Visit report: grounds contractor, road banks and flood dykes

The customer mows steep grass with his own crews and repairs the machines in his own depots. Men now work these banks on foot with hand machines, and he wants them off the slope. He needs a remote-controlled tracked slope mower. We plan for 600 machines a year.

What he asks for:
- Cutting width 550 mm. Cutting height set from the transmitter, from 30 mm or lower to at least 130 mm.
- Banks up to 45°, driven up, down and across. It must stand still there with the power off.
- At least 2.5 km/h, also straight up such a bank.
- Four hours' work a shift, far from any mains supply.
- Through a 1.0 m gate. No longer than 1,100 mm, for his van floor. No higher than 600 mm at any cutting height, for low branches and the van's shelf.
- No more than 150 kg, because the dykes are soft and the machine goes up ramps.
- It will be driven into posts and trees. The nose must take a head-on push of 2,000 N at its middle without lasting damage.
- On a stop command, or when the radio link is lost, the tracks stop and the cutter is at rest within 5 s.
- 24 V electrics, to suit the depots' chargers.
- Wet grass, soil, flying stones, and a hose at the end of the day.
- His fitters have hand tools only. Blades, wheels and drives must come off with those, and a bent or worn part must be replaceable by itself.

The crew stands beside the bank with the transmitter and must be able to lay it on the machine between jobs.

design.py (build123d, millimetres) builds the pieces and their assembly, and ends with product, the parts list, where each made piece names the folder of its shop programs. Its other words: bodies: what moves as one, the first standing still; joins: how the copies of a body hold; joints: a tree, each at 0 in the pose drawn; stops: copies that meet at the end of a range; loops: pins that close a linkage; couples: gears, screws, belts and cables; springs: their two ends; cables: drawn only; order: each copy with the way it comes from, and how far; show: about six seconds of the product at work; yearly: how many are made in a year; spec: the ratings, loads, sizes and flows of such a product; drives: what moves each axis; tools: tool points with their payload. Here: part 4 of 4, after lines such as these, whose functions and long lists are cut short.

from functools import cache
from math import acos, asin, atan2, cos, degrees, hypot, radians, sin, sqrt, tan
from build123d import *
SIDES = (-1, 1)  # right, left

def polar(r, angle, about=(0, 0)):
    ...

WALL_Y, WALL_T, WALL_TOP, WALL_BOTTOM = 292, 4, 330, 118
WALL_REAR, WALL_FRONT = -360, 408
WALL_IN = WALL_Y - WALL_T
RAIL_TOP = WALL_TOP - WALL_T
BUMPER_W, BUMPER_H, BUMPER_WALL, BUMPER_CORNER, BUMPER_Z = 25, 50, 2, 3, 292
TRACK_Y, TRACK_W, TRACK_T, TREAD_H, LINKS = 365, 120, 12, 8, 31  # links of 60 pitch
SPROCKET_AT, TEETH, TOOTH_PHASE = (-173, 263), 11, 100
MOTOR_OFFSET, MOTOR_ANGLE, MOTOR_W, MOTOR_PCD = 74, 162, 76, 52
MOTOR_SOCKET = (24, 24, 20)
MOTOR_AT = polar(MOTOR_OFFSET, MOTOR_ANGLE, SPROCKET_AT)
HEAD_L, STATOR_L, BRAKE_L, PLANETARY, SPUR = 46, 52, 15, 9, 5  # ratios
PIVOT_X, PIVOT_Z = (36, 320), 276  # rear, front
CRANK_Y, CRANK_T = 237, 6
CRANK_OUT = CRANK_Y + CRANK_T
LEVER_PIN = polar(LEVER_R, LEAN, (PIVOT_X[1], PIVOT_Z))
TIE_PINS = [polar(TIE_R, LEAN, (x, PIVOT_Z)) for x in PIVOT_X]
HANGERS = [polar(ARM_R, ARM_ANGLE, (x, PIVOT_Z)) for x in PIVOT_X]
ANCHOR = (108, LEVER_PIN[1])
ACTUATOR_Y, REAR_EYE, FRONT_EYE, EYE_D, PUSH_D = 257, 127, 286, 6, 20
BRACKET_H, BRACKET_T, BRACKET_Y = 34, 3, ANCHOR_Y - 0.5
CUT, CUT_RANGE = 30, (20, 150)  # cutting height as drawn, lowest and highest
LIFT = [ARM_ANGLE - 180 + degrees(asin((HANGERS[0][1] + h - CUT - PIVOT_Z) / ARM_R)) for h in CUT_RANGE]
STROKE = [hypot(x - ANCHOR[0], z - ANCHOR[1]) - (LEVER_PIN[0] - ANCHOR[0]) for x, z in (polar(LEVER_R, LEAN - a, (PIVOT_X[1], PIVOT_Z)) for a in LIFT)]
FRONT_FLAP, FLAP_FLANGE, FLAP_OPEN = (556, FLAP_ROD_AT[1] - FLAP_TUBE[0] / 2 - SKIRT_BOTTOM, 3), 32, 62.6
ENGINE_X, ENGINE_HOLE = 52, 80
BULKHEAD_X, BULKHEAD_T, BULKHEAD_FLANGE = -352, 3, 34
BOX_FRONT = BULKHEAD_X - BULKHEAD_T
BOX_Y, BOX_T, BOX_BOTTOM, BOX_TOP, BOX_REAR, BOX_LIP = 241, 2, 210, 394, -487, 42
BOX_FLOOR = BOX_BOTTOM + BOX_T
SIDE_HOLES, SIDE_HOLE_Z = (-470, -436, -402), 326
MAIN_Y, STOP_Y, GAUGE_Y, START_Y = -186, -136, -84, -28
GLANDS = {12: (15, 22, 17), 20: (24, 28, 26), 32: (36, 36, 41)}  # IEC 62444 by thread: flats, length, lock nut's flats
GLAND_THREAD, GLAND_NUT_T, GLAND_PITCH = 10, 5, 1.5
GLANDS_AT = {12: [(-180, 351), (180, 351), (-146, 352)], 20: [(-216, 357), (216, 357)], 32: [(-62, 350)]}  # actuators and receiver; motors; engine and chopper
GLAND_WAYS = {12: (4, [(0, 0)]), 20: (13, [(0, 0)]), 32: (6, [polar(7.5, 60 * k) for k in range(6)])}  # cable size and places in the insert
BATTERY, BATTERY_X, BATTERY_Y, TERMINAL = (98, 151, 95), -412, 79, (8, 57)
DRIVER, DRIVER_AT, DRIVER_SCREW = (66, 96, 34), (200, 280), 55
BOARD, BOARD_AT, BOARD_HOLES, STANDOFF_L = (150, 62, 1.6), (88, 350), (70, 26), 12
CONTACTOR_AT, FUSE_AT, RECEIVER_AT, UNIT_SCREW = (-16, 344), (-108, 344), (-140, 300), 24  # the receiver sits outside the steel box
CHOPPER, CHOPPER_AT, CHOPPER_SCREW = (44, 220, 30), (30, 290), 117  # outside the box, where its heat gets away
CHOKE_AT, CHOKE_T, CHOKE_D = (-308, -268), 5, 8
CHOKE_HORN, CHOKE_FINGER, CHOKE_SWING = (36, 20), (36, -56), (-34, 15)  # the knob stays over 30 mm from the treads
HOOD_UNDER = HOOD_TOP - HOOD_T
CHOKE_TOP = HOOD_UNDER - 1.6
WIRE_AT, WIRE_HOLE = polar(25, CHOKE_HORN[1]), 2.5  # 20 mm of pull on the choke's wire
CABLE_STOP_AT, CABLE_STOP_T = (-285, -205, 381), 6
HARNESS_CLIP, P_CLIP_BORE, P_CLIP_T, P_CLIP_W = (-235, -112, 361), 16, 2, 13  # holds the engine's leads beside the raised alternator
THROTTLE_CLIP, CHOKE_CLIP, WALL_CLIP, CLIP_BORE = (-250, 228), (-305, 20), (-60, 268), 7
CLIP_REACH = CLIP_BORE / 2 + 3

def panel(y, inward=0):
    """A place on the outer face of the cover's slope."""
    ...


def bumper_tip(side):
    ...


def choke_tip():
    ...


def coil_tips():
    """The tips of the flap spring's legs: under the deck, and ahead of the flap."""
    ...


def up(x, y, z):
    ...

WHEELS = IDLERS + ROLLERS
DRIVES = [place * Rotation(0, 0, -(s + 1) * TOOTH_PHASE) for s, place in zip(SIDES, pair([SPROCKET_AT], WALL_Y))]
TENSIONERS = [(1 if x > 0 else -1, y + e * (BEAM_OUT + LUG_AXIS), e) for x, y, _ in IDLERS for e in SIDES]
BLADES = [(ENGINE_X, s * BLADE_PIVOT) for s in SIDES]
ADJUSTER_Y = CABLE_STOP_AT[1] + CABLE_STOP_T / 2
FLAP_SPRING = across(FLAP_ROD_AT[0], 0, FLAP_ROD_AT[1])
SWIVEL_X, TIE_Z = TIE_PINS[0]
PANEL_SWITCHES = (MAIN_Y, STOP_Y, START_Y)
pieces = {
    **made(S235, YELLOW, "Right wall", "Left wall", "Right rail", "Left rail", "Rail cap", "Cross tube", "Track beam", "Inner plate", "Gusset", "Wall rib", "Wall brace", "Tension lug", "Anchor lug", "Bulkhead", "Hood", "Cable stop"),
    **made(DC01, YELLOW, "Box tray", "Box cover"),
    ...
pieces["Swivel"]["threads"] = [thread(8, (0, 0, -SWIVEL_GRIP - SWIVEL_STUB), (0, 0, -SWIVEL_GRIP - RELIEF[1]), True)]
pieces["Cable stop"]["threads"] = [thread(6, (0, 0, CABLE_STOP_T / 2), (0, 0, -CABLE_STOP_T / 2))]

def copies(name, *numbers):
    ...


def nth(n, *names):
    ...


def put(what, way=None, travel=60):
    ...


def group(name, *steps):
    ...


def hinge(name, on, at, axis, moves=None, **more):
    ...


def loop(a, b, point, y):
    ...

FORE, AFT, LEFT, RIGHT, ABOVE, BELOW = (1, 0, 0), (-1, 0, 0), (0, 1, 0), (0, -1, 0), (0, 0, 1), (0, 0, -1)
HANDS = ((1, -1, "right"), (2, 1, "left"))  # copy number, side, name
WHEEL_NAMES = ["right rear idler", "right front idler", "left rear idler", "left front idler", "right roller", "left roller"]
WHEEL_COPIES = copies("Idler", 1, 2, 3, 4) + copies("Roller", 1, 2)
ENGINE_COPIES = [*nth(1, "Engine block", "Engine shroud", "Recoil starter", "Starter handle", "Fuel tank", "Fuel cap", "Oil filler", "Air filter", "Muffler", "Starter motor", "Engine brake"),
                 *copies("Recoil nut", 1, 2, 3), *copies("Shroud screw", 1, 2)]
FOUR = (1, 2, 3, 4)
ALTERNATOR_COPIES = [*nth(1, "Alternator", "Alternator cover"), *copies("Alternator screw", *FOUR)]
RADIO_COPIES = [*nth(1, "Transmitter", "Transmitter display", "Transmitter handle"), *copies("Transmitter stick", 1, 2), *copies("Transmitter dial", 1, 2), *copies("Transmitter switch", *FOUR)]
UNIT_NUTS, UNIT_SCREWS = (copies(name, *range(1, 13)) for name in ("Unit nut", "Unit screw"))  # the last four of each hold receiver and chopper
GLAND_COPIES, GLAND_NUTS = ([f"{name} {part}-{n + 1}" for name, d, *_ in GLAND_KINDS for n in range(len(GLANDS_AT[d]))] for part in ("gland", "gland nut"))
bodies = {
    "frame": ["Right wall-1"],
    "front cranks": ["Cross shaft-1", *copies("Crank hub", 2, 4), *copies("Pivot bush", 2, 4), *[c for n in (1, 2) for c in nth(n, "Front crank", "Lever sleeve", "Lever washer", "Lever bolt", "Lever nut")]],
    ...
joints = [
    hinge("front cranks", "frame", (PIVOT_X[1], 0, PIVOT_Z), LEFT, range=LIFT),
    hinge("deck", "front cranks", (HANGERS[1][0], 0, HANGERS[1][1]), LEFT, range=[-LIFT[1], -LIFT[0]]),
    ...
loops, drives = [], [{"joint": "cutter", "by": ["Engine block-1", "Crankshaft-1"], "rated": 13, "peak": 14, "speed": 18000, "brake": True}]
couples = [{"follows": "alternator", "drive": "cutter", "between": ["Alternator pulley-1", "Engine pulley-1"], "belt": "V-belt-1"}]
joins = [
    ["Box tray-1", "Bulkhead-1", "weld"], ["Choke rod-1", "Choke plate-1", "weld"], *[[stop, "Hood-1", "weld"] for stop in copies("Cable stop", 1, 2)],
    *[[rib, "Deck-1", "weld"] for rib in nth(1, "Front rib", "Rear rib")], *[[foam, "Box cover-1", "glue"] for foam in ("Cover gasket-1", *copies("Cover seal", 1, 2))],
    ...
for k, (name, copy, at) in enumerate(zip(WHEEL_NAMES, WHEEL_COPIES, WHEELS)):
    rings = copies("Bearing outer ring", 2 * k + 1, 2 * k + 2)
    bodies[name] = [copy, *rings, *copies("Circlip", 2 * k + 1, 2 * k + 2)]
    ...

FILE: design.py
for n, s, hand in HANDS:
    (wall, rail, skirt), (beam, plate) = (f"{hand.title()} {part}-1" for part in ("wall", "rail", "skirt")), nth(n, "Track beam", "Inner plate")
    bodies |= {
        f"{hand} sprocket": nth(n, "Gearbox output", "Sprocket key", "Sprocket", "Sprocket washer", "Sprocket nut"),
        f"{hand} pinion": nth(n, "Planet carrier", "Gearbox pinion"),
        f"{hand} rotor": nth(n, "Motor rotor"),
        f"{hand} rear crank": [f"Rear crank-{n}", *nth(2 * n - 1, "Crank hub", "Pivot bush", "Hanger pin", "Hanger clip")],
        f"{hand} tie rod": [*nth(n, "Tie rod", "Tie end nut", "Swivel", "Swivel washer", "Swivel nut", "Levelling nut", "Tie spring", "Spring nut"), *copies("Tie washer", 3 * n - 2, 3 * n - 1, 3 * n)],
        f"{hand} actuator": [*nth(n, "Actuator", "Actuator bracket", "Rear eye pin"), f"Eye clip-{2 * n - 1}"],
        f"{hand} push tube": [*nth(n, "Push tube", "Rod end", "Front eye pin"), f"Eye clip-{2 * n}"],
        f"{hand} blade": nth(n, "Blade"),
    }
    joints += [
        hinge(f"{hand} track", "frame", (SPROCKET_AT[0], s * TRACK_Y, SPROCKET_AT[1]), LEFT, f"{hand} sprocket"),
        hinge(f"{hand} pinion", "frame", (MOTOR_AT[0], s * WALL_Y, MOTOR_AT[1]), LEFT),
        hinge(f"{hand} rotor", "frame", (MOTOR_AT[0], s * (WALL_IN - HEAD_L), MOTOR_AT[1]), LEFT),
        hinge(f"{hand} rear crank", "frame", (PIVOT_X[0], s * CRANK_OUT, PIVOT_Z), LEFT, range=LIFT),
        hinge(f"{hand} tie rod", "front cranks", (TIE_PINS[1][0], s * CRANK_Y, TIE_Z), LEFT, range=[-LIFT[1], -LIFT[0]]),
        hinge(f"{hand} actuator", "frame", (ANCHOR[0], s * BRACKET_Y, ANCHOR[1]), LEFT, range=[-0.4, 3.1]),
        {"name": f"{hand} lift", "type": "slide", "on": f"{hand} actuator", "moves": f"{hand} push tube", "at": [FRONT_EYE, s * ACTUATOR_Y, ANCHOR[1]], "axis": list(FORE), "range": STROKE},
        hinge(f"{hand} blade", "cutter", (*BLADES[n - 1], CUT), ABOVE),
    ]
    loops += [
        loop(f"{hand} push tube", "front cranks", LEVER_PIN, s * ACTUATOR_Y),
        loop(f"{hand} tie rod", f"{hand} rear crank", TIE_PINS[0], s * CRANK_Y),
        {**loop("deck", f"{hand} rear crank", HANGERS[0], s * CRANK_Y), "type": "slot", "along": list(FORE)},
    ]
    couples += [
        {"follows": f"{hand} pinion", "drive": f"{hand} track", "ratio": -SPUR, "between": nth(n, "Gearbox pinion", "Gearbox output"), "unit": True},
        {"follows": f"{hand} rotor", "drive": f"{hand} pinion", "ratio": PLANETARY, "between": nth(n, "Motor rotor", "Planet carrier"), "unit": True},
    ]
    drives += [
        # 1.6 N m x 45 x 0.9 at 67 rpm, which is 2.6 km/h; a 45 degree bank asks 54 N m, or 62 at 150 kg. The drivers' current limit sets the peak
        {"joint": f"{hand} track", "by": nth(n, "Motor stator", "Motor rotor"), "rated": 65, "peak": 100, "speed": 400, "brake": True},
        {"joint": f"{hand} lift", "by": nth(n, "Actuator", "Push tube"), "rated": 1000, "peak": 1200, "speed": 8, "brake": True},
    ]
    joins += [[a, b, "weld"] for a, b in [
        (rail, wall), (f"Rail cap-{n}", wall), (f"Rail cap-{n}", rail), ("Cross tube-1", rail), (beam, wall), (plate, beam), (f"Anchor lug-{n}", wall), ("Bulkhead-1", wall),
        *[(g, base) for g in (*copies("Gusset", 2 * n - 1, 2 * n), f"Wall rib-{n}") for base in (wall, beam)],
        (f"Wall brace-{n}", wall), (f"Wall brace-{n}", "Bulkhead-1"),
        *[(f"Tension lug-{k + 1}", beam if e == s else plate) for k, (_, y, e) in enumerate(TENSIONERS) if y * s > 0],
        (f"Crank hub-{2 * n - 1}", f"Rear crank-{n}"), (f"Crank hub-{2 * n}", f"Front crank-{n}"), ("Cross shaft-1", f"Front crank-{n}"),
        *[(copy, "Deck-1") for copy in (skirt, *nth(n, "Belt wall", "Side rib", "Deck lug", "Rear deck lug"))],
        *[(rib, base) for rib in (*nth(1, "Front rib", "Rear rib"), f"Side rib-{n}") for base in (skirt, f"Belt wall-{n}")],
        (f"Flap stop-{n}", skirt), (f"Flap tube-{n}", "Front flap-1"), (f"Bumper cap-{n}", "Bumper-1"),
    ]]


# ---- Order of assembly

def ways(s):
    """From outboard, and from inboard."""
    return (0, s, 0), (0, -s, 0)


def weld_side(n, s, hand):
    out, inside = ways(s)
    lugs = {e: [f"Tension lug-{k + 1}" for k, (_, y, side) in enumerate(TENSIONERS) if y * s > 0 and side == e] for e in SIDES}
    return [
        group(f"{hand} inner plate", put(f"Inner plate-{n}"), put(lugs[-s], inside)),
        group(f"{hand} beam", put(f"Track beam-{n}"), put(lugs[s], out), put(f"@{hand} inner plate", BELOW, 100)),
        group(f"{hand} side", put(f"{hand.title()} wall-1"), put(f"{hand.title()} rail-1", inside), put(f"Rail cap-{n}", FORE), put(f"Anchor lug-{n}", ABOVE),
              put(f"@{hand} beam", out), put(copies("Gusset", 2 * n - 1, 2 * n), out, 130), put(f"Wall rib-{n}", out, 130), put(f"Wall brace-{n}", inside)),
    ]


def fit_wheel(k):
    right, left = 2 * k + 1, 2 * k + 2
    axle_copy = f"End axle-{k + 1}" if k < 4 else f"Middle axle-{k - 3}"
    steps = [
        group(WHEEL_NAMES[k], put(WHEEL_COPIES[k]), put(f"Circlip-{right}", RIGHT), put(nth(right, "Bearing outer ring", "Bearing inner ring"), RIGHT), put(f"Bearing spacer-{k + 1}", LEFT),
              put(f"Circlip-{left}", LEFT), put(nth(left, "Bearing outer ring", "Bearing inner ring"), LEFT), put(f"Wheel spacer-{right}", RIGHT), put(f"Wheel spacer-{left}", LEFT)),
        put(f"@{WHEEL_NAMES[k]}", BELOW, 130), put(axle_copy, LEFT if WHEELS[k][1] > 0 else RIGHT, 130),
    ]
    for m, way in ((right, RIGHT), (left, LEFT)):
        steps += [put(copy, way, 40) for copy in nth(m, *["Axle sleeve"] * (k < 4), "Axle washer", "Axle bolt")]
    if k < 4:
        way = AFT if WHEELS[k][0] > 0 else FORE
        steps += [put(copies("Tension nut", right, left), way, 20), put(copies("Tension bolt", right, left), way, 85)]
    return steps


def fit_drive(n, s, hand):
    out, inside = ways(s)
    four = range(4 * n - 3, 4 * n + 1)
    return [
        group(f"{hand} motor", put(nth(n, "Motor stator", "Motor rotor", "Motor brake", "Gear head", "Planet carrier")), put(f"Pilot seal-{n}", out, 30)),
        put(f"@{hand} motor", inside, 80), put(copies("Motor screw", *four), out),
        put(nth(n, "Gearbox case", "Gearbox pinion", "Gearbox output"), out, 80), put(copies("Gearbox washer", *four), inside, 20), put(copies("Gearbox screw", *four), inside, 25),
        put(f"Sprocket key-{n}", (DRIVES[n - 1] * up(1, 0, 0)).position - DRIVES[n - 1].position, 20),
        *[put(copy, out, 70) for copy in nth(n, "Sprocket", "Sprocket washer", "Sprocket nut")],
    ]


def fit_cranks(n, s, hand):
    out, inside = ways(s)
    two = (2 * n - 1, 2 * n)
    return [put(copies("Pivot pin", *two), out, 90), put(copies("Pivot washer", *two), inside, 20), put(copies("R-clip", *two), AFT, 35)]


def fit_tie_rod(n, s, hand):
    out, inside = ways(s)
    behind, ahead, seat = copies("Tie washer", 3 * n - 2, 3 * n - 1, 3 * n)
    return [
        group(f"{hand} tie rod", put(f"Tie rod-{n}"), put(f"Spring nut-{n}", AFT, 120), put(seat, AFT, 120), put(f"Tie spring-{n}", AFT, 120), put(ahead, AFT, 90),
              put(f"Swivel-{n}", AFT, 80), put(behind, AFT), put(f"Levelling nut-{n}", AFT)),
        group(f"{hand} rear crank", put(f"Rear crank-{n}"), put(f"Crank hub-{2 * n - 1}", out), put(f"Pivot bush-{2 * n - 1}", out)),
        put(f"@{hand} tie rod", inside, 40), put(f"Tie end nut-{n}", out, 20), put(f"@{hand} rear crank", out), put(f"Swivel washer-{n}", out, 20), put(f"Swivel nut-{n}", out, 20),
    ]


def fit_actuator(n, s, hand):
    out, inside = ways(s)
    return [
        group(f"{hand} actuator", put(nth(n, "Actuator", "Push tube")), put(f"Rod end-{n}", FORE), put(f"Front eye pin-{n}", ABOVE), put(f"Eye clip-{2 * n}", AFT, 12), put(f"Lever sleeve-{n}", out),
              put(f"Actuator bracket-{n}", AFT), put(f"Rear eye pin-{n}", ABOVE), put(f"Eye clip-{2 * n - 1}", AFT, 12), put(f"Anchor sleeve-{n}", out)),
        put(f"@{hand} actuator", ABOVE), put(f"Anchor washer-{n}", AFT, 40), put(f"Anchor bolt-{n}", inside), put(f"Anchor nut-{n}", out),
        put(f"Lever washer-{n}", out), put(f"Lever bolt-{n}", out), put(f"Lever nut-{n}", inside),
    ]


OUTSIDE, INSIDE = panel(0, -1).position - panel(0).position, panel(0, 1).position - panel(0).position
OVER_LIP, FROM_ABOVE = [[0, 0, 10], [-140, 0, 0]], [[-48, 0, 0], [0, 0, 200]]  # ways into the rear box
order = [
    *[step for hand in HANDS for step in weld_side(*hand)],
    put("@right side"), put(["Cross tube-1", "Bulkhead-1"], LEFT), put("@left side", LEFT), put("Box tray-1", AFT),
    put(copies("Standoff", *FOUR), FORE, 20), put(copies("Knob nut", 1, 2), BELOW, 20), put(copies("Knob nut", 3, 4), FORE, 20),
    put(UNIT_NUTS[:8], FORE, 20), put([*UNIT_NUTS[8:], *copies("Hood nut", 1, 2)], AFT, 20), put(GLAND_COPIES, FORE, 20), put(GLAND_NUTS, AFT, 20),
    put(nth(1, "Receiver", "Braking chopper"), FORE, 20), put(UNIT_SCREWS[8:], FORE, 20), put(copies("Cable clip", 1, 2), BELOW, 20),
    *[step for k in range(len(WHEELS)) for step in fit_wheel(k)],
    *[step for hand in HANDS for step in fit_drive(*hand)],
    group("linkage", put("Cross shaft-1"), *[put(copy, ways(s)[0]) for n, s, _ in HANDS for copy in (f"Front crank-{n}", f"Crank hub-{2 * n}")], put("Pivot bush-2", RIGHT), put("Pivot bush-4", LEFT),
          *[step for hand in HANDS for step in fit_tie_rod(*hand)]),
    put("@linkage", ABOVE, 220),
    *[step for hand in HANDS for step in fit_cranks(*hand) + fit_actuator(*hand)],
    {"put": copies("Track", 1, 2), "in_place": "wound"},
    group("hood", put("Hood-1"), put(copies("Cable stop", 1, 2), BELOW), put("Rating plate-1", ABOVE), put(copies("Plate rivet", 1, 2), ABOVE),
          group("adjuster", put("Cable adjuster-1"), put("Adjuster nut-1", RIGHT, 30)), put("@adjuster", LEFT, 30), put(["Harness clip-1", *copies("Cable clip", 3, 4)], BELOW), put("Clip bolt-1", LEFT, 20)),
    put("@hood", ABOVE, 80), put(copies("Foot washer", 1, 2), ABOVE), put(copies("Foot bolt", 1, 2), ABOVE), put(copies("Foot nut", 1, 2), BELOW, 20), put(copies("Hood bolt", 1, 2), FORE, 20),
    group("choke", put("Choke plate-1"), put("Choke rod-1", BELOW), put("Choke knob-1", choke_tip().z_dir)),
    put("Choke bolt-1", ABOVE), *[put(copy, BELOW, 20) for copy in ("Friction washer-1", "@choke", "Wave washer-1", "Choke nut-1")],
    group(
        "deck", put("Deck-1"), put(["Right skirt-1", "Left skirt-1"], BELOW, 110),
        *[put(ribs, BELOW, 110) for ribs in (nth(1, "Front rib", "Rear rib"), copies("Belt wall", 1, 2), copies("Side rib", 1, 2), copies("Flap stop", 1, 2))],
        put([*copies("Deck lug", 1, 2), *copies("Rear deck lug", 1, 2)], ABOVE),
        put("Rear flap-1", BELOW, 100), put("Flap strip-1", BELOW, 100), put(copies("Flap bolt", 1, 2), AFT, 30), put(copies("Flap nut", 1, 2), FORE, 30),
        group("flap", put("Front flap-1"), put(copies("Flap tube", 1, 2), ABOVE), put("Flap spring-1", ABOVE)), {"put": ["@flap"], "path": [[0, 0, -15], [6, 0, 0], [0, 0, -100]]},
        put("Flap rod-1", LEFT, 600), put(copies("Flap clip", 1, 2), FORE, 25),
        put([*ENGINE_COPIES, "Crankshaft-1"], ABOVE, 120), put(copies("Engine washer", 1, 2, 3), BELOW), put(copies("Engine bolt", 1, 2, 3), BELOW),
        put([*ALTERNATOR_COPIES, "Alternator rotor-1"], ABOVE, 80), put(copies("Alternator washer", 1, 2), BELOW), put(copies("Alternator bolt", 1, 2), BELOW),
        put(nth(1, "Crankshaft key", "Alternator key"), FORE, 20), put(nth(1, "Engine pulley", "Alternator pulley"), BELOW, 90), put("Pulley washer-1", BELOW), put("Pulley nut-1", BELOW),
        {"put": ["V-belt-1"], "in_place": "wound"},  # laid on with the alternator slid forward in its slots
        group("guard", put("Belt guard-1"), put(copies("Guard nut", 1, 2), LEFT, 20), put(copies("Guard nut", 3, 4), RIGHT, 20)),
        put("@guard", BELOW, 100), put(copies("Guard bolt", 1, 2), RIGHT, 20), put(copies("Guard bolt", 3, 4), LEFT, 20),
        group("cutter", put("Blade carrier-1"), put("Blade adapter-1", ABOVE), *[put(copies(name, 1, 2), BELOW) for name in ("Drive bolt", "Blade", "Blade bush", "Blade bolt")], put(copies("Blade nut", 1, 2), ABOVE)),
        put("@cutter", BELOW, 80), put("Centre washer-1", BELOW), put("Centre bolt-1", BELOW),
    ),
    put("@deck", BELOW, 400),
    *[put(copies(name, 2 * n - 1, 2 * n), way, 20) for n, s, _ in HANDS for name, way in (("Hanger pin", ways(s)[1]), ("Hanger clip", AFT))],
    put(nth(1, "Throttle", "Throttle lever"), LEFT), put(copies("Throttle screw", 1, 2), RIGHT, 20),
    {"put": ["Battery nest-1"], "path": OVER_LIP},
    {"put": [*copies("Motor driver", 1, 2), *nth(1, "Contactor", "Fuse holder")], "path": FROM_ABOVE}, {"put": UNIT_SCREWS[:8], "path": FROM_ABOVE},
    put("Control board-1", AFT, 45), put(copies("Board screw", *FOUR), AFT, 20),
    {"put": copies("Battery", 1, 2), "path": OVER_LIP}, group("strap", put("Battery strap-1"), put("Strap pad-1", BELOW)), put("@strap", ABOVE, 200), put(copies("Strap bolt", 1, 2), ABOVE), put(copies("Strap nut", 1, 2), BELOW),
    group("cover", put("Box cover-1"), put("Cover gasket-1", BELOW, 20), put(copies("Cover seal", 1, 2), INSIDE, 20),
          put(nth(1, "Main switch", "Main switch knob"), OUTSIDE), put(nth(1, "Stop button", "Stop cap"), OUTSIDE), put(nth(1, "Start button", "Start cap"), OUTSIDE),
          put("Charge gauge-1", OUTSIDE), put([*copies("Contact block", 1, 2, 3), "Gauge nut-1"], INSIDE, 25)),
    put("@cover", OUTSIDE, 220), put(copies("Star knob", 1, 2), ABOVE), put(copies("Star knob", 3, 4), AFT),
    group("bumper", put("Bumper-1"), *[put(f"Bumper cap-{n}", bumper_tip(s).z_dir) for n, s, _ in HANDS]),
    put("@bumper", FORE, 80), *[put(copies(name, 1, 2), FORE) for name in ("Bumper sleeve", "Bumper washer", "Bumper bolt")],
    put(RADIO_COPIES, ABOVE),
]

# 24 V power: two 12 V batteries in series (90 A peak), charged at a constant 28 V by the alternator (35 A), through the 80 A fuse.
#   The starter (60 A for seconds) and the alternator hang on the fuse's load side; each returns by an earth lead, as the deck is painted.
# 24 V switched, behind the contactor: both motor drivers (45 A peak each), the braking chopper and the board's J1.
#   Each driver feeds its motor through one keyed 13 mm hybrid cable: three phases of 4 mm2, Hall sensors and brake.
#   Downhill the motors return up to 460 W; over 29 V the chopper puts it into its resistor (560 W for a minute), and not into the batteries.
#   On the board, a 10 A fuse and two 16 A relays with freewheel diodes reverse both actuators (2.5 A each, J2). A 5 A fuse and two relays
#   feed the starter's solenoid (1.5 A) and the solenoid that holds the engine's flywheel brake off (0.5 A, J3).
# 24 V control: 5 A fuse, J1, main switch. Main switch, stop button, start button and charge gauge share one loom with a latching keyed
#   plug (J4) and a service loop, so that the cover lifts clear before it is unplugged.
# Stop: the button feeds the coils of the contactor (0.3 A, J5) and of all four relays. Pressed, it cuts drivers, lift and solenoids, so that
#   the track brakes drop, and the flywheel brake drops and earths the ignition. The main switch, or a broken lead to the engine, does the same.
#   The contactor is held in only while the microcontroller retriggers a 0.2 s monostable, which it does at each good radio frame:
#   loss of signal, or a program that hangs, stops everything too. The button also clears the monostable, and its output holds both
#   drivers' enables low through diodes, so that the track brakes drop even while motors that run downhill keep the drivers supplied.
# 5 V: the board's regulator (1 A) feeds the microcontroller and the receiver (J6); speed and direction go to the drivers by J7 and J8.

def cable(d, colour, *stops):
    """Stops are points on the frame, or (body, point)."""
    stops = [stop if isinstance(stop[0], str) else ("frame", stop) for stop in stops]
    points = [Vector(point) for _, point in stops]
    headings = [(b - a).normalized() for a, b in zip(points, points[1:])]
    headings = [(a + b).normalized() for a, b in zip([headings[0], *headings], [*headings, headings[-1]])]
    return {"d": d, "finish": {"red": "#c8201e plastic", "black": "black rubber"}[colour], "through": [[body, list(point), list(way)] for (body, point), way in zip(stops, headings)]}


def through(size, n=0, way=0):
    """Out of the box through one way of a gland."""
    (y, z), (dy, dz), length = GLANDS_AT[size][n], GLAND_WAYS[size][1][way], GLANDS[size][1]
    return [(BULKHEAD_X + x, y + dy, z + dz) for x in (-GLAND_THREAD - 8, -GLAND_THREAD, length, length + 5)]


def clipped(at, top):
    """Forward through a clip that hangs under a face."""
    return [(at[0] + dx, at[1], top - CLIP_REACH) for dx in (-7, 7)]


def harness(way):
    """One of the engine's four leads, from the box through the clip that takes their weight."""
    y, z = polar(P_CLIP_BORE / 2 - 3.5, 90 * way - 45, HARNESS_CLIP[1:])
    return [*through(32, way=way), *[(HARNESS_CLIP[0] + dx, y, z) for dx in (-P_CLIP_W, 0, P_CLIP_W)]]


def to_chopper(way):
    *stops, (x, y, z) = through(32, way=way)
    r = (z - CHOPPER_AT[1]) / 2
    return [*stops, *[(x + dx, y, z - r + dz) for dx, dz in (polar(r, a) for a in (90, 45, 0, -45, -90))], (BULKHEAD_X + CHOPPER[2], y, CHOPPER_AT[1])]


def on_board(x, y):
    """A plug on the board, in the board's coordinates."""
    return BOX_FRONT - STANDOFF_L + BULKHEAD_T - BOARD[2], BOARD_AT[0] - x, BOARD_AT[1] + y


def behind(point, off):
    return point[0] - off, *point[1:]


POST_X, POST_Z = BATTERY_X + TERMINAL[0], BOX_FLOOR + BATTERY[2] + 6
PLUS, MINUS, LINK_Y = (POST_X, -BATTERY_Y - TERMINAL[1], POST_Z), (POST_X, BATTERY_Y + TERMINAL[1], POST_Z), BATTERY_Y - TERMINAL[1]
FUSE, CONTACTOR, RECEIVER = (BOX_FRONT - 26, *FUSE_AT), (BOX_FRONT - 40, *CONTACTOR_AT), (BULKHEAD_X + 14, *RECEIVER_AT)
DRIVER_X = BOX_FRONT - DRIVER[2]
PLUGS = {"J1": (56, -22), "J2": (33, -22), "J3": (10, -22), "J4": (-20.5, -23), "J5": (-4.3, -23), "J6": (-66, 8), "J7": (-39, -24), "J8": (-55, -24)}
BLOCKS = {y: tuple(panel(y, BOX_T + 36).position) for y in PANEL_SWITCHES}


def to_plug(name, *stops, off=0):
    plug = on_board(PLUGS[name][0] + off, PLUGS[name][1])
    return [*stops, behind(plug, 32), behind(plug, 20), plug]


cables = [
    cable(7, "black", *[(POST_X, *polar(LINK_Y, a, (0, POST_Z))) for a in (0, 45, 90, 135, 180)]),
    cable(7, "red", PLUS, (POST_X, -134, 326), (-398, -122, 342), (FUSE[0], FUSE[1], 348)),
    cable(7, "red", (FUSE[0], -100, 356), (-400, -84, 364), (-408, -58, 362), (CONTACTOR[0], -26, 356)),
    cable(6, "red", (CONTACTOR[0], -22, 340), (-406, -50, 326), (-420, -110, 320), (-414, -165, 316), (DRIVER_X, -192, 312)),
    cable(6, "red", (CONTACTOR[0], -8, 340), (-412, 20, 330), (-422, 100, 324), (-414, 165, 316), (DRIVER_X, 192, 312)),
    cable(6, "black", MINUS, (POST_X, 146, 324), (-402, 168, 326), (DRIVER_X, 184, 320)),
    cable(6, "black", MINUS, (-414, 116, 324), (-436, 60, 321), (-436, -110, 321), (-418, -156, 319), (-402, -178, 310), (DRIVER_X, -192, 302)),
    # Alternator, starter, earth and engine control hang in loops beside the alternator, with slack for the lift
    cable(6, "red", (FUSE[0], -108, 340), (-392, -104, 341), (-400, -89, 345), (-391, -73, 349), *harness(3), (-190, -117, 350), (-166, -120, 320), (-160, -116, 276), ("deck", (-168, -100, 238)), ("deck", (-186, -82, 235))),
    cable(6, "red", (FUSE[0], -106, 350), (-392, -101, 351), (-400, -86, 353), (-391, -70, 356), *harness(2), (-186, -119, 357), (-152, -130, 322), (-130, -154, 268), ("deck", (-70, -176, 190)), ("deck", (30, -176, 200)), ("deck", (66, -160, 210)), ("deck", (78, -142, 213))),
    cable(6, "black", MINUS, (-412, 110, 330), (-420, 20, 318), (-414, -30, 321), (-402, -50, 338), (-386, -54, 348), *harness(0), (-190, -107, 351), (-160, -103, 322), (-148, -100, 282), ("deck", (-112, -92, 195)), ("deck", (-70, -60, 165)), ("deck", (-32, -32, 160))),
    cable(6, "black", ("deck", (-122, -34, 178)), ("deck", (-100, -40, 170)), ("deck", (-66, -34, 154)), ("deck", (-35, -22, 148))),
    cable(6, "black", *reversed(to_plug("J3", ("deck", (78, -132, 236)), ("deck", (60, -166, 232)), ("deck", (-70, -168, 200)), (-136, -146, 274), (-152, -116, 324), (-186, -110, 358), *reversed(harness(1)), (-388, -55, 362), (-405, -32, 374), (-410, 10, 374), (-412, 56, 346)))),
    cable(4, "black", *[("deck", point) for point in ((64, -126, 204), (42, -134, 184), (0, -122, 178), (-36, -70, 190), (-48, 0, 200), (-34, 62, 204), (6, 98, 212), (37, 102, 220))]),
    cable(6, "red", (CONTACTOR[0], -26, 334), (-404, -31, 334), (-408, -46, 336), (-396, -62, 341), *to_chopper(4)),
    cable(6, "black", MINUS, (-414, 112, 322), (-428, 20, 317), (-420, -34, 318), (-402, -54, 329), (-386, -58, 341), *to_chopper(5)),
    # The board's supply, the contactor's coil, and the cover's loom
    cable(4, "red", *to_plug("J1", (CONTACTOR[0], -4, 332), (-404, 0, 331), (-409, 13, 329), off=-5)),
    cable(4, "black", *to_plug("J1", MINUS, (-412, 110, 322), (-414, 50, 326))),
    cable(4, "red", *to_plug("J1", (FUSE[0], -114, 332), (-398, -106, 324), (-410, -60, 317), (-414, 6, 322), off=5)),
    cable(3, "black", *to_plug("J5", (CONTACTOR[0], -4, 354), (-406, 4, 354), (-412, 40, 348), (-410, 78, 334))),
    cable(6, "black", *to_plug("J4", BLOCKS[START_Y], (-424, -44, 324), (-434, -80, 321), (-438, -130, 320), (-456, -152, 320), (-474, -130, 320), (-474, 0, 320), (-472, 84, 320), (-446, 108, 323))),
    *[cable(3, "black", BLOCKS[a], tuple(panel((a + b) / 2, BOX_T + 46).position), BLOCKS[b]) for a, b in ((MAIN_Y, STOP_Y), (STOP_Y, START_Y))],
    cable(3, "black", tuple(panel(GAUGE_Y, 22).position), (-424, -70, 330), (-418, -48, 322), BLOCKS[START_Y]),
    # Signals
    cable(4, "black", *to_plug("J6", RECEIVER, (-320, -141, 304), (-307, -143, 326), *reversed(through(12, 2)), (-388, -141, 360), (-402, -118, 376), (-406, -60, 383), (-406, 60, 382), (-408, 134, 366))),
    cable(3, "black", *to_plug("J7", (DRIVER_X, -176, 290), (-402, -170, 302), (-412, -158, 316), (-436, -116, 318), (-440, 60, 318), (-414, 118, 324))),
    cable(3, "black", *to_plug("J8", (DRIVER_X, 176, 290), (-408, 174, 304), (-410, 162, 322))),
    # Bowden cables to the carburettor
    cable(5, "black", (SIDE_HOLES[1] + 22, BOX_Y + 9, SIDE_HOLE_Z + 12), (-350, 250, 348), (-300, 236, 376), *clipped(THROTTLE_CLIP, HOOD_UNDER), (-196, 216, 366), (-150, 190, 300), ("deck", (-50, 165, 215)), ("deck", (100, 130, 195)), ("deck", (187, 120, 200))),
    cable(1.5, "black", ("choke", (CHOKE_AT[0] + WIRE_AT[0], CHOKE_AT[1] + WIRE_AT[1], CHOKE_TOP - CHOKE_T)), (CABLE_STOP_AT[0], ADJUSTER_Y - 24, CABLE_STOP_AT[2]), (CABLE_STOP_AT[0], ADJUSTER_Y - 17, CABLE_STOP_AT[2])),
    cable(5, "black", *[(CABLE_STOP_AT[0], ADJUSTER_Y + dy, CABLE_STOP_AT[2]) for dy in (16, 30)], *[(CHOKE_CLIP[0], CHOKE_CLIP[1] + dy, HOOD_UNDER - CLIP_REACH) for dy in (-7, 7)], (-276, 92, 374), (-216, 138, 338), (-150, 150, 280), ("deck", (-50, 152, 205)), ("deck", (100, 120, 182)), ("deck", (187, 112, 186))),
]
for n, s, hand in HANDS:
    (y, z), r = GLANDS_AT[20][n - 1], 44
    socket = (MOTOR_AT[0] - MOTOR_SOCKET[1] / 2, y, MOTOR_AT[1] + (MOTOR_W + MOTOR_SOCKET[0]) / 2)
    turn = [(DRIVER_X + dx, y, z - r + dz) for dx, dz in (polar(r, a) for a in range(270, 89, -30))]
    inboard = [(-406, 110, 342), (-404, 150, 350), (-390, 174, 351)] if s > 0 else [(-412, 28, 342), (-408, 6, 364), (-404, -24, 381), (-402, -70, 382), (-402, -140, 378), (-390, -174, 360)]
    cables += [
        cable(13, "black", *turn, *through(20, n - 1), behind(socket, 5), socket),
        cable(4, "black", *reversed(to_plug(
            "J2", (f"{hand} actuator", (REAR_EYE + 14, s * 215, ANCHOR[1])), (f"{hand} actuator", (105, s * 216, ANCHOR[1] + 2)), (56, s * 240, 366), (10, s * 248, 350), (-22, s * 252, 324),
            *reversed(clipped((WALL_CLIP[0], s * WALL_CLIP[1]), RAIL_TOP)), (-100, s * 255, 316), (-140, s * 248, 320), (-200, s * 244, 340), (-258, s * 230, 364), (-296, s * 194, 362), *reversed(through(12, n - 1)), *reversed(inboard)))),
    ]

product = {
    "name": "Radio-controlled tracked slope mower, 550 mm cut",
    "yearly": 600,
    "pieces": pieces,
    "bodies": bodies,
    "joins": joins,
    "joints": joints,
    "loops": loops,
    "couples": couples,
    "drives": drives,
    "stops": [
        *[{"joint": "choke", "at": at, "between": ["Choke plate-1", "Hood-1"]} for at in CHOKE_SWING],
        *[{"joint": "front flap", "at": at, "between": ["Front flap-1", stop]} for at, stop in ((0, "Flap stop-1"), (-FLAP_OPEN, "Deck-1"))],
    ],
    "springs": [{"copy": "Flap spring-1", **{end: [body, list((FLAP_SPRING * Location(tip)).position)] for end, body, tip in zip(("from", "to"), ("deck", "front flap"), coil_tips())}}],
    "tools": [{"on": "Blade carrier-1", "at": [ENGINE_X, 0, CUT], "payload_kg": 0}],  # a mower has no rated payload
    "cables": cables,
    "order": order,
    "show": [
        {"move": {"right lift": STROKE[1]}, "seconds": 1.5},
        {"move": {"right lift": 15, "cutter": 720}, "seconds": 1.5},
        {"move": {"right track": 720, "left track": 720, "cutter": 2160}, "seconds": 2, "steady": True},
        {"move": {"right track": 1080, "left track": 360, "cutter": 2880}, "seconds": 1, "steady": True},
    ],
    "spec": {
        "size": [930, 860, None],
        "grams": 130000,
        "volts": 24,
        "loads": [{"on": "Bumper-1", "newtons": 2000, "way": list(AFT), "at": [WALL_FRONT + BUMPER_W, 0, BUMPER_Z]}],
    },
}
